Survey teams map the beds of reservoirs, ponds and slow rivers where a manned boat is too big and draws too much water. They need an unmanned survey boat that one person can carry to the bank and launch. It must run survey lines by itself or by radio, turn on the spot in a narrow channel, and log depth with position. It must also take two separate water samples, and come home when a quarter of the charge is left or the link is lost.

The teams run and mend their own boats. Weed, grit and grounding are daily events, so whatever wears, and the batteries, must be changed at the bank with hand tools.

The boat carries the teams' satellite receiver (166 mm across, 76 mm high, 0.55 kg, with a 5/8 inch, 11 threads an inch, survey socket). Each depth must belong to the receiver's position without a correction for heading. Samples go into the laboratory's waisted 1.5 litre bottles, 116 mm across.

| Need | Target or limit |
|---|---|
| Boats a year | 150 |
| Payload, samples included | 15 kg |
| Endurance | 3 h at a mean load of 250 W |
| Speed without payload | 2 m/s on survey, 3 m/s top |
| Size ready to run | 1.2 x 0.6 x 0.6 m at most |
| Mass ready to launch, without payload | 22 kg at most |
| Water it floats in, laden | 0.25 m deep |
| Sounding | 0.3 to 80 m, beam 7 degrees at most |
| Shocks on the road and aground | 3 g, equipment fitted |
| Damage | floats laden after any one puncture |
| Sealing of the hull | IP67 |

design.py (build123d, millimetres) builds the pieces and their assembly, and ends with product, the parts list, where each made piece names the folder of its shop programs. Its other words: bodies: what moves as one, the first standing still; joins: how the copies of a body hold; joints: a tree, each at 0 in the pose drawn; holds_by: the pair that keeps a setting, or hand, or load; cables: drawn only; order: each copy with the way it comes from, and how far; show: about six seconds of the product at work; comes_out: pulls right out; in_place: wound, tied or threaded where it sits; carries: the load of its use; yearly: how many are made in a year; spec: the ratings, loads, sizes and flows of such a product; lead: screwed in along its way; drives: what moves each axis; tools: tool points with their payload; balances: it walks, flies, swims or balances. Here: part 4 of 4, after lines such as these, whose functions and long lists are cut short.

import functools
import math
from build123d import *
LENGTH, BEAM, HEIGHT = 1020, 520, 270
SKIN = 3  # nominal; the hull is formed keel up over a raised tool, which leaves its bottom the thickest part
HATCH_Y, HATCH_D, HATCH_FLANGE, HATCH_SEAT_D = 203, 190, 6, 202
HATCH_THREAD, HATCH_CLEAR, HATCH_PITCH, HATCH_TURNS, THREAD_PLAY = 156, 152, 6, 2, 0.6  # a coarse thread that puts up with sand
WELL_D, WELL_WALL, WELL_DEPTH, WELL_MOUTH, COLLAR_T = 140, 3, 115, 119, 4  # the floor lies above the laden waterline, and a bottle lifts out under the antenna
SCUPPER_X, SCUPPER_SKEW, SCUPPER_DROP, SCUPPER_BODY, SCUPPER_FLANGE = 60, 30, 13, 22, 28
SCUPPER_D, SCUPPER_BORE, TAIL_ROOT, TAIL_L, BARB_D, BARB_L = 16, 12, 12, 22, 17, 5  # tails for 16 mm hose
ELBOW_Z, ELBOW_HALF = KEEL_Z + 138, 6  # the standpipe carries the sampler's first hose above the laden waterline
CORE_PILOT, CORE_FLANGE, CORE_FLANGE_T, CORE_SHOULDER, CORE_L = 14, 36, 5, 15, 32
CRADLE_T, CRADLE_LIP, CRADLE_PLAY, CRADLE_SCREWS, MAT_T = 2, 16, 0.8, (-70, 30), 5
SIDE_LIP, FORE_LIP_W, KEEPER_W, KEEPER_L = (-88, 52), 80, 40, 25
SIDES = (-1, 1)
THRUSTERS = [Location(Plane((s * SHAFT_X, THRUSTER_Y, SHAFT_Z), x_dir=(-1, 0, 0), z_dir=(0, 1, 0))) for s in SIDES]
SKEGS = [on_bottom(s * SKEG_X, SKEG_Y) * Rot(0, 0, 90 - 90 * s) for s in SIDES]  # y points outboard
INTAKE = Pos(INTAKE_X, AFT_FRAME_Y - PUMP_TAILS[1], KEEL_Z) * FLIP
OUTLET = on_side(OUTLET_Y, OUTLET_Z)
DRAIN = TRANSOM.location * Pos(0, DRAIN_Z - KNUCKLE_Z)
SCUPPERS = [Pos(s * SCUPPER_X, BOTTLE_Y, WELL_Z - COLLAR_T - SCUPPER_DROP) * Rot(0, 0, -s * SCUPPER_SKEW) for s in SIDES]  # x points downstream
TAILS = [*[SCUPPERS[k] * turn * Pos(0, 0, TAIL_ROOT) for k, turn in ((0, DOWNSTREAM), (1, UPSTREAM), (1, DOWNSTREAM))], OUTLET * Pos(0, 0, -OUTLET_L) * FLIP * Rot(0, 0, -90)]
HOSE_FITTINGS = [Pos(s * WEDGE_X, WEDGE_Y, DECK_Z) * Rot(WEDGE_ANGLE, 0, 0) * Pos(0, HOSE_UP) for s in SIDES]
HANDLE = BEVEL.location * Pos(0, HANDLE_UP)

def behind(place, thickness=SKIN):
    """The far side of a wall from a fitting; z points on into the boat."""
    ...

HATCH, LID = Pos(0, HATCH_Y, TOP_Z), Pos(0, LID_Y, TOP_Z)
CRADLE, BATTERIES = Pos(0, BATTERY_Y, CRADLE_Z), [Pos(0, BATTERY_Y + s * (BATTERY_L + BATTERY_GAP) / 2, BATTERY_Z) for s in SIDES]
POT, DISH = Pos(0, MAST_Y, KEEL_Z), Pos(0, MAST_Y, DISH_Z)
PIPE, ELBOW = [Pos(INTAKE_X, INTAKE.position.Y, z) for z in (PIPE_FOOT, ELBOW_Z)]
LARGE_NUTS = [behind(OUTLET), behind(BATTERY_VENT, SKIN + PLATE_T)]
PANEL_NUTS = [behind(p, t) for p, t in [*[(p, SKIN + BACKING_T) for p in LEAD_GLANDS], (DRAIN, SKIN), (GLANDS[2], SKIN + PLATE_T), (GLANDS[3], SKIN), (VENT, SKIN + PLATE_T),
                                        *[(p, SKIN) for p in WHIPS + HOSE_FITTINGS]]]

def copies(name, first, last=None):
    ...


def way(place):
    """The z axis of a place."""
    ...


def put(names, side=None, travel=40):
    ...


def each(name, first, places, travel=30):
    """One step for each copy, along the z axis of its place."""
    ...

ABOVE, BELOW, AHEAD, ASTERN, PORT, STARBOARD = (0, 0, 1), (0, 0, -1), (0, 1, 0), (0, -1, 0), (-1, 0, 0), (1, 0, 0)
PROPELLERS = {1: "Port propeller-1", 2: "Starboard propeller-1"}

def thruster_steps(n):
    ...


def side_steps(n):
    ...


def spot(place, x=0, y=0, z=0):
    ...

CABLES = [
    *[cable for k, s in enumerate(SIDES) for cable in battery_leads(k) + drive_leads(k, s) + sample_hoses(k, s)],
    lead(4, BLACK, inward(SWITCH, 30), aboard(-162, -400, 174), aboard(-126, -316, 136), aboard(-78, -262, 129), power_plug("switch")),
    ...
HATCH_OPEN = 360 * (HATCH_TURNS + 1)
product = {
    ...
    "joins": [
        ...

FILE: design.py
        ["Battery mat-1", "Battery tray-1", "glue"], ["Lid gasket-1", "Aft lid-1", "glue"], ["Hatch seal-1", "Hatch lid-1", "glue"], ["Mast stud-1", "Mast tube-1", "glue"],
        ["Carrying strap-1", "Stern handle-1", "tie"],  # a sewn loop that hangs loose on the handle
        *[["Battery strap-1", other, "tie"] for other in ("Battery-2", "Battery tray-1")],  # drawn tight and closed by hook and loop
    ],
    "joints": [
        {"name": "port propeller", "type": "hinge", "on": "boat", "moves": "port rotor", "at": spot(THRUSTERS[0], z=-CORE_L / 2), "axis": AHEAD},
        {"name": "starboard propeller", "type": "hinge", "on": "boat", "moves": "starboard rotor", "at": spot(THRUSTERS[1], z=-CORE_L / 2), "axis": ASTERN},
        {"name": "fore hatch", "type": "screw", "on": "boat", "moves": "hatch lid", "at": spot(HATCH), "axis": ABOVE, "pitch": HATCH_PITCH, "range": [0, HATCH_OPEN], "comes_out": True,
         "holds_by": ["Hatch seal-1", "Hatch ring-1"]},
    ],
    # At 0.6 N m and 4,750 rpm each propeller pulls 39 N at 3 m/s, against 59 to 64 N of drag on the light boat, and 71 N at rest; the two drives' difference steers
    "drives": [{"joint": name, "by": [f"Motor stator-{n}", f"Motor rotor-{n}"], "rated": 0.6, "peak": 1, "speed": 4800 * 6, "brake": False}
               for n, name in ((1, "port propeller"), (2, "starboard propeller"))],
    "tools": [{"on": "Hull-1", "at": spot(POT), "payload_kg": 15}],  # the point is the transducer's face; 4 kg on each shelf and 3 kg of samples trim the boat nearly level
    "carries": [*[{"on": [name], "newtons": 40} for name in [*copies("Payload shelf", 1, 2), "Stern shelf-1"]], *[{"on": [name], "newtons": 15} for name in copies("Well floor", 1, 2)]],
    "balances": True,  # it floats; ashore it stands on its skegs and guards
    "cables": CABLES,
    "order": [
        *thruster_steps(1), *thruster_steps(2), *side_steps(1), *side_steps(2),
        {"group": "main bulkhead", "steps": [put("Main bulkhead-1"), put(copies("Grommet", 1, 2), ASTERN)]},
        {"group": "aft frame", "steps": [put("Aft frame-1"), put(copies("Insert", 17, 22), ASTERN)]},
        {"group": "fore bulkhead", "steps": [put("Fore bulkhead-1"), put(copies("Insert", 23, 24), ASTERN), put("Compass-1", ASTERN), put(copies("Unit screw", 25, 26), ASTERN),
                                             put(copies("Side float", 1, 2), ASTERN), put("Bow float-1", AHEAD)]},
        {"group": "cradle", "steps": [put("Battery tray-1"), put(copies("Stringer", 1, 2), BELOW), put(copies("Tray screw", 1, 4), ABOVE), {"put": ["Battery mat-1"], "path": [[0, 0, 20], [0, 200, 0]]}]},
        {"group": "stern shelf", "steps": [put("Stern shelf-1"), {"put": ["Payload strap-3"], "in_place": "threaded"}]},
        {"group": "standpipe", "steps": [put("Standpipe-1"), put("Union nut-1", BELOW), put("Pipe elbow-1", ABOVE)]},
        {"group": "cooler", "steps": [put("Keel cooler-1"), put(copies("Rivet nut", 1, 6), BELOW)]},
        {"group": "nut frame", "steps": [put("Nut frame-1"), put(copies("Clinch nut", 1, 8), BELOW)]},
        {"group": "handle", "steps": [put("Stern handle-1"), put(["Carrying strap-1", "Strap grip-1"], [-v for v in way(HANDLE)])]},
        {"group": "camera", "steps": [put("Camera bracket-1"), put("Camera-1", PORT), put(copies("Camera screw", 1, 2), STARBOARD)]},
        {"group": "deck", "steps": [
            put("Deck-1"), put("@nut frame", BELOW, 90), put("Hatch ring-1", ABOVE), put(copies("Hatch screw", 1, 6), ABOVE),
            put("Mast plate-1", ABOVE), put("Mast foot-1", ABOVE), put("@camera", ABOVE), put(copies("Foot screw", 1, 4) + copies("Deck screw", 1, 6), ABOVE, 60),
            put(copies("Washer M4", 1, 16), BELOW, 80), put(copies("Lock nut M4", 1, 16), BELOW, 80),
            put("Bow eye-1", ABOVE), put("Eye backing-1", BELOW, 80), put("Lock nut M5-1", BELOW, 80),
            put([*copies("Cable gland", 3, 4), "Vent-1", "Battery vent-1", *copies("Whip socket", 1, 3)], ABOVE), *each("Hose fitting", 1, HOSE_FITTINGS),
            put(["Socket plate-1", "Main switch-1", *copies("Handle foot", 1, 2)], way(HANDLE)), put(["Charge socket-1", "@handle"], way(HANDLE)), *each("Panel nut", 4, PANEL_NUTS[3:], 90),
            put("Panel nut M20-2", BELOW, 80), put(["Switch nut-1", "Socket nut-1", "Handle backing-1"], way(behind(HANDLE)), 70), put(copies("Handle screw", 1, 2), way(behind(HANDLE)), 70),
            put(["@well 1", "@well 2", *copies("Aft float", 1, 2)], BELOW, 80),
            *each("Hose clip", 1, TAILS[:3], TAIL_L), {"put": ["Link hose-1"], "in_place": "threaded"}]},  # each clip hangs slack on its tail until the hose is pushed on
        {"group": "drive plate", "steps": [
            put("Heat plate-1"), put(copies("Board standoff", 1, 4), BELOW), put([*copies("Speed controller", 1, 2), "Converter-1", *copies("Tray post", 1, 4), "Power board-1"], ABOVE),
            put(copies("Unit screw", 1, 10), BELOW), put(copies("Board screw", 1, 4), ABOVE)]},
        {"group": "electronics", "steps": [
            put("Electronics tray-1"), put(copies("Board standoff", 5, 8), BELOW), put(["Echo sounder-1", "Control receiver-1", "Data radio-1", "Video transmitter-1", "Control board-1"], ABOVE),
            put(copies("Unit screw", 11, 18), BELOW), put(copies("Board screw", 5, 8), ABOVE)]},
        {"group": "mast", "steps": [put("Mast tube-1"), put("Mast stud-1", ABOVE), put(["Satellite antenna-1", "Antenna radome-1"], ABOVE)]},
        {"group": "aft lid", "steps": [put("Aft lid-1"), put("Lid gasket-1", BELOW)]},
        put("Hull-1"),
        # The backing plates are laid in wet adhesive, and their screws draw them into place
        put(["Transducer well-1", "Intake backing-1", *copies("Leak probe", 1, 2), *[f"@{name} backing {n}" for name in ("thruster", "skeg") for n in (1, 2)]], ABOVE, 220),
        {"put": ["Cooler bed-1"], "in_place": "poured"}, put("@cooler", ABOVE, 220), put("Cooler clamp-1", BELOW), put(copies("Keel screw", 1, 6), BELOW),
        *each("Skeg", 1, SKEGS), *[put(copies("Skeg screw", 4 * k + 1, 4 * k + 4), way(place)) for k, place in enumerate(SKEGS)],
        put("Transducer gasket-1", BELOW, 60), put("Transducer-1", BELOW, 70), put("Transducer nut-1", ABOVE, 170),
        put([*copies("Cable gland", 1, 2), "Intake-1"], BELOW, 110), *each("Drain plug", 1, [DRAIN]), *each("Panel nut", 1, PANEL_NUTS[:3]),
        put("Intake nut-1", ABOVE), put("@standpipe", ABOVE), *each("Skin fitting", 1, [OUTLET], 50), *each("Panel nut M20", 1, LARGE_NUTS[:1], 40), *each("Hose clip", 4, TAILS[3:], TAIL_L),
        put(["@thruster 1", "@thruster 2"], BELOW, 100), put(copies("Mount screw", 1, 4), BELOW, 130),
        put(copies("Weed guard", 1, 4), BELOW, 130), put(copies("Guard screw", 1, 8), BELOW, 130),
        put(["@main bulkhead", "@aft frame"], ABOVE, 220), put(["@cradle", "@shelf 1", "@shelf 2", "@stern shelf"], ABOVE, 220), put("@fore bulkhead", ABOVE, 220),
        put("@deck", ABOVE, 200),  # the trimmed edges of both flanges lie against the stops of the bonding cradle; nothing under the deck has to meet a hole
        # The outlet hose is clipped to the tee before the deck goes down, and is then led through the frame's window to the skin fitting
        {"put": ["Outlet hose-1"], "in_place": "threaded"},
        # What wears or is changed goes in last, from outside or through the deck's openings
        put(list(PROPELLERS.values()), ASTERN, 120), put(copies("Hub screw", 1, 4), ASTERN, 120),
        {"put": ["Sampling pump-1", "Valve block-1", "Liquid sensor-1"], "path": [[0, -100, 0], [0, 0, 160]]}, {"put": copies("Unit screw", 19, 24), "path": [[0, -100, 0], [0, 0, 160]]},
        put("@drive plate", ABOVE, 200), put(copies("Cooler screw", 1, 4), ABOVE, 200), put("@electronics", ABOVE, 140), put(copies("Post screw", 1, 4), ABOVE, 140),
        *[{"put": [f"Battery-{k + 1}"], "path": [*[[0, KEEPER_L + 5, 0]] * (k == 0), [0, 0, CRADLE_LIP], [0, HATCH_Y - place.position.Y - (KEEPER_L + 5) * (k == 0), 0], [0, 0, 240]]}
          for k, place in enumerate(BATTERIES)],
        {"put": ["Battery strap-1"], "in_place": "threaded"},  # it lies open under the tray from the start, and is closed now
        put("@aft lid", ABOVE), put(copies("Lid screw", 1, 8), ABOVE),
        {"put": ["Hatch lid-1", "Hatch seal-1"], "path": [[0, 0, HATCH_PITCH * HATCH_OPEN / 360], [0, 0, 30]], "lead": HATCH_PITCH, "at": spot(HATCH)},
        put("@mast", ABOVE, 90), put("Clamp knob-1", PORT, 20), put(copies("Whip antenna", 1, 3), ABOVE),
        *[{"put": [f"Sample bottle-{n}", f"Bottle cap-{n}"], "path": [[0, 0, WELL_DEPTH + SKIN + 2], [s * 160, 0, 0]]} for n, s in enumerate(SIDES, 1)],
    ],
    "show": [{"move": {"port propeller": 1440, "starboard propeller": 1440}, "seconds": 2, "steady": True},
             {"move": {"port propeller": 2160, "starboard propeller": 720}, "seconds": 1, "steady": True},
             {"move": {"port propeller": 3240, "starboard propeller": 1800}, "seconds": 1.5, "steady": True},
             {"move": {"fore hatch": HATCH_OPEN}, "seconds": 1}, {"move": {"fore hatch": 0}, "seconds": 1}],
    "spec": {"size": [BEAM, None, None], "grams": 20000, "volts": 22.2, "watts": 250, "run_hours": 3, "ip": 67, "use": "outdoor, wet",
             "flows": [*[{"of": "water", "bar": 0, "in": spot(place, z=SCUPPER_DROP + 2), "out": spot(OUTLET), "bore": 12} for place in SCUPPERS],
                       {"of": "water", "bar": 0.5, "in": spot(INTAKE, z=-2), "out": spot(ELBOW, -ELBOW_HALF - 10), "bore": 3}]},
}
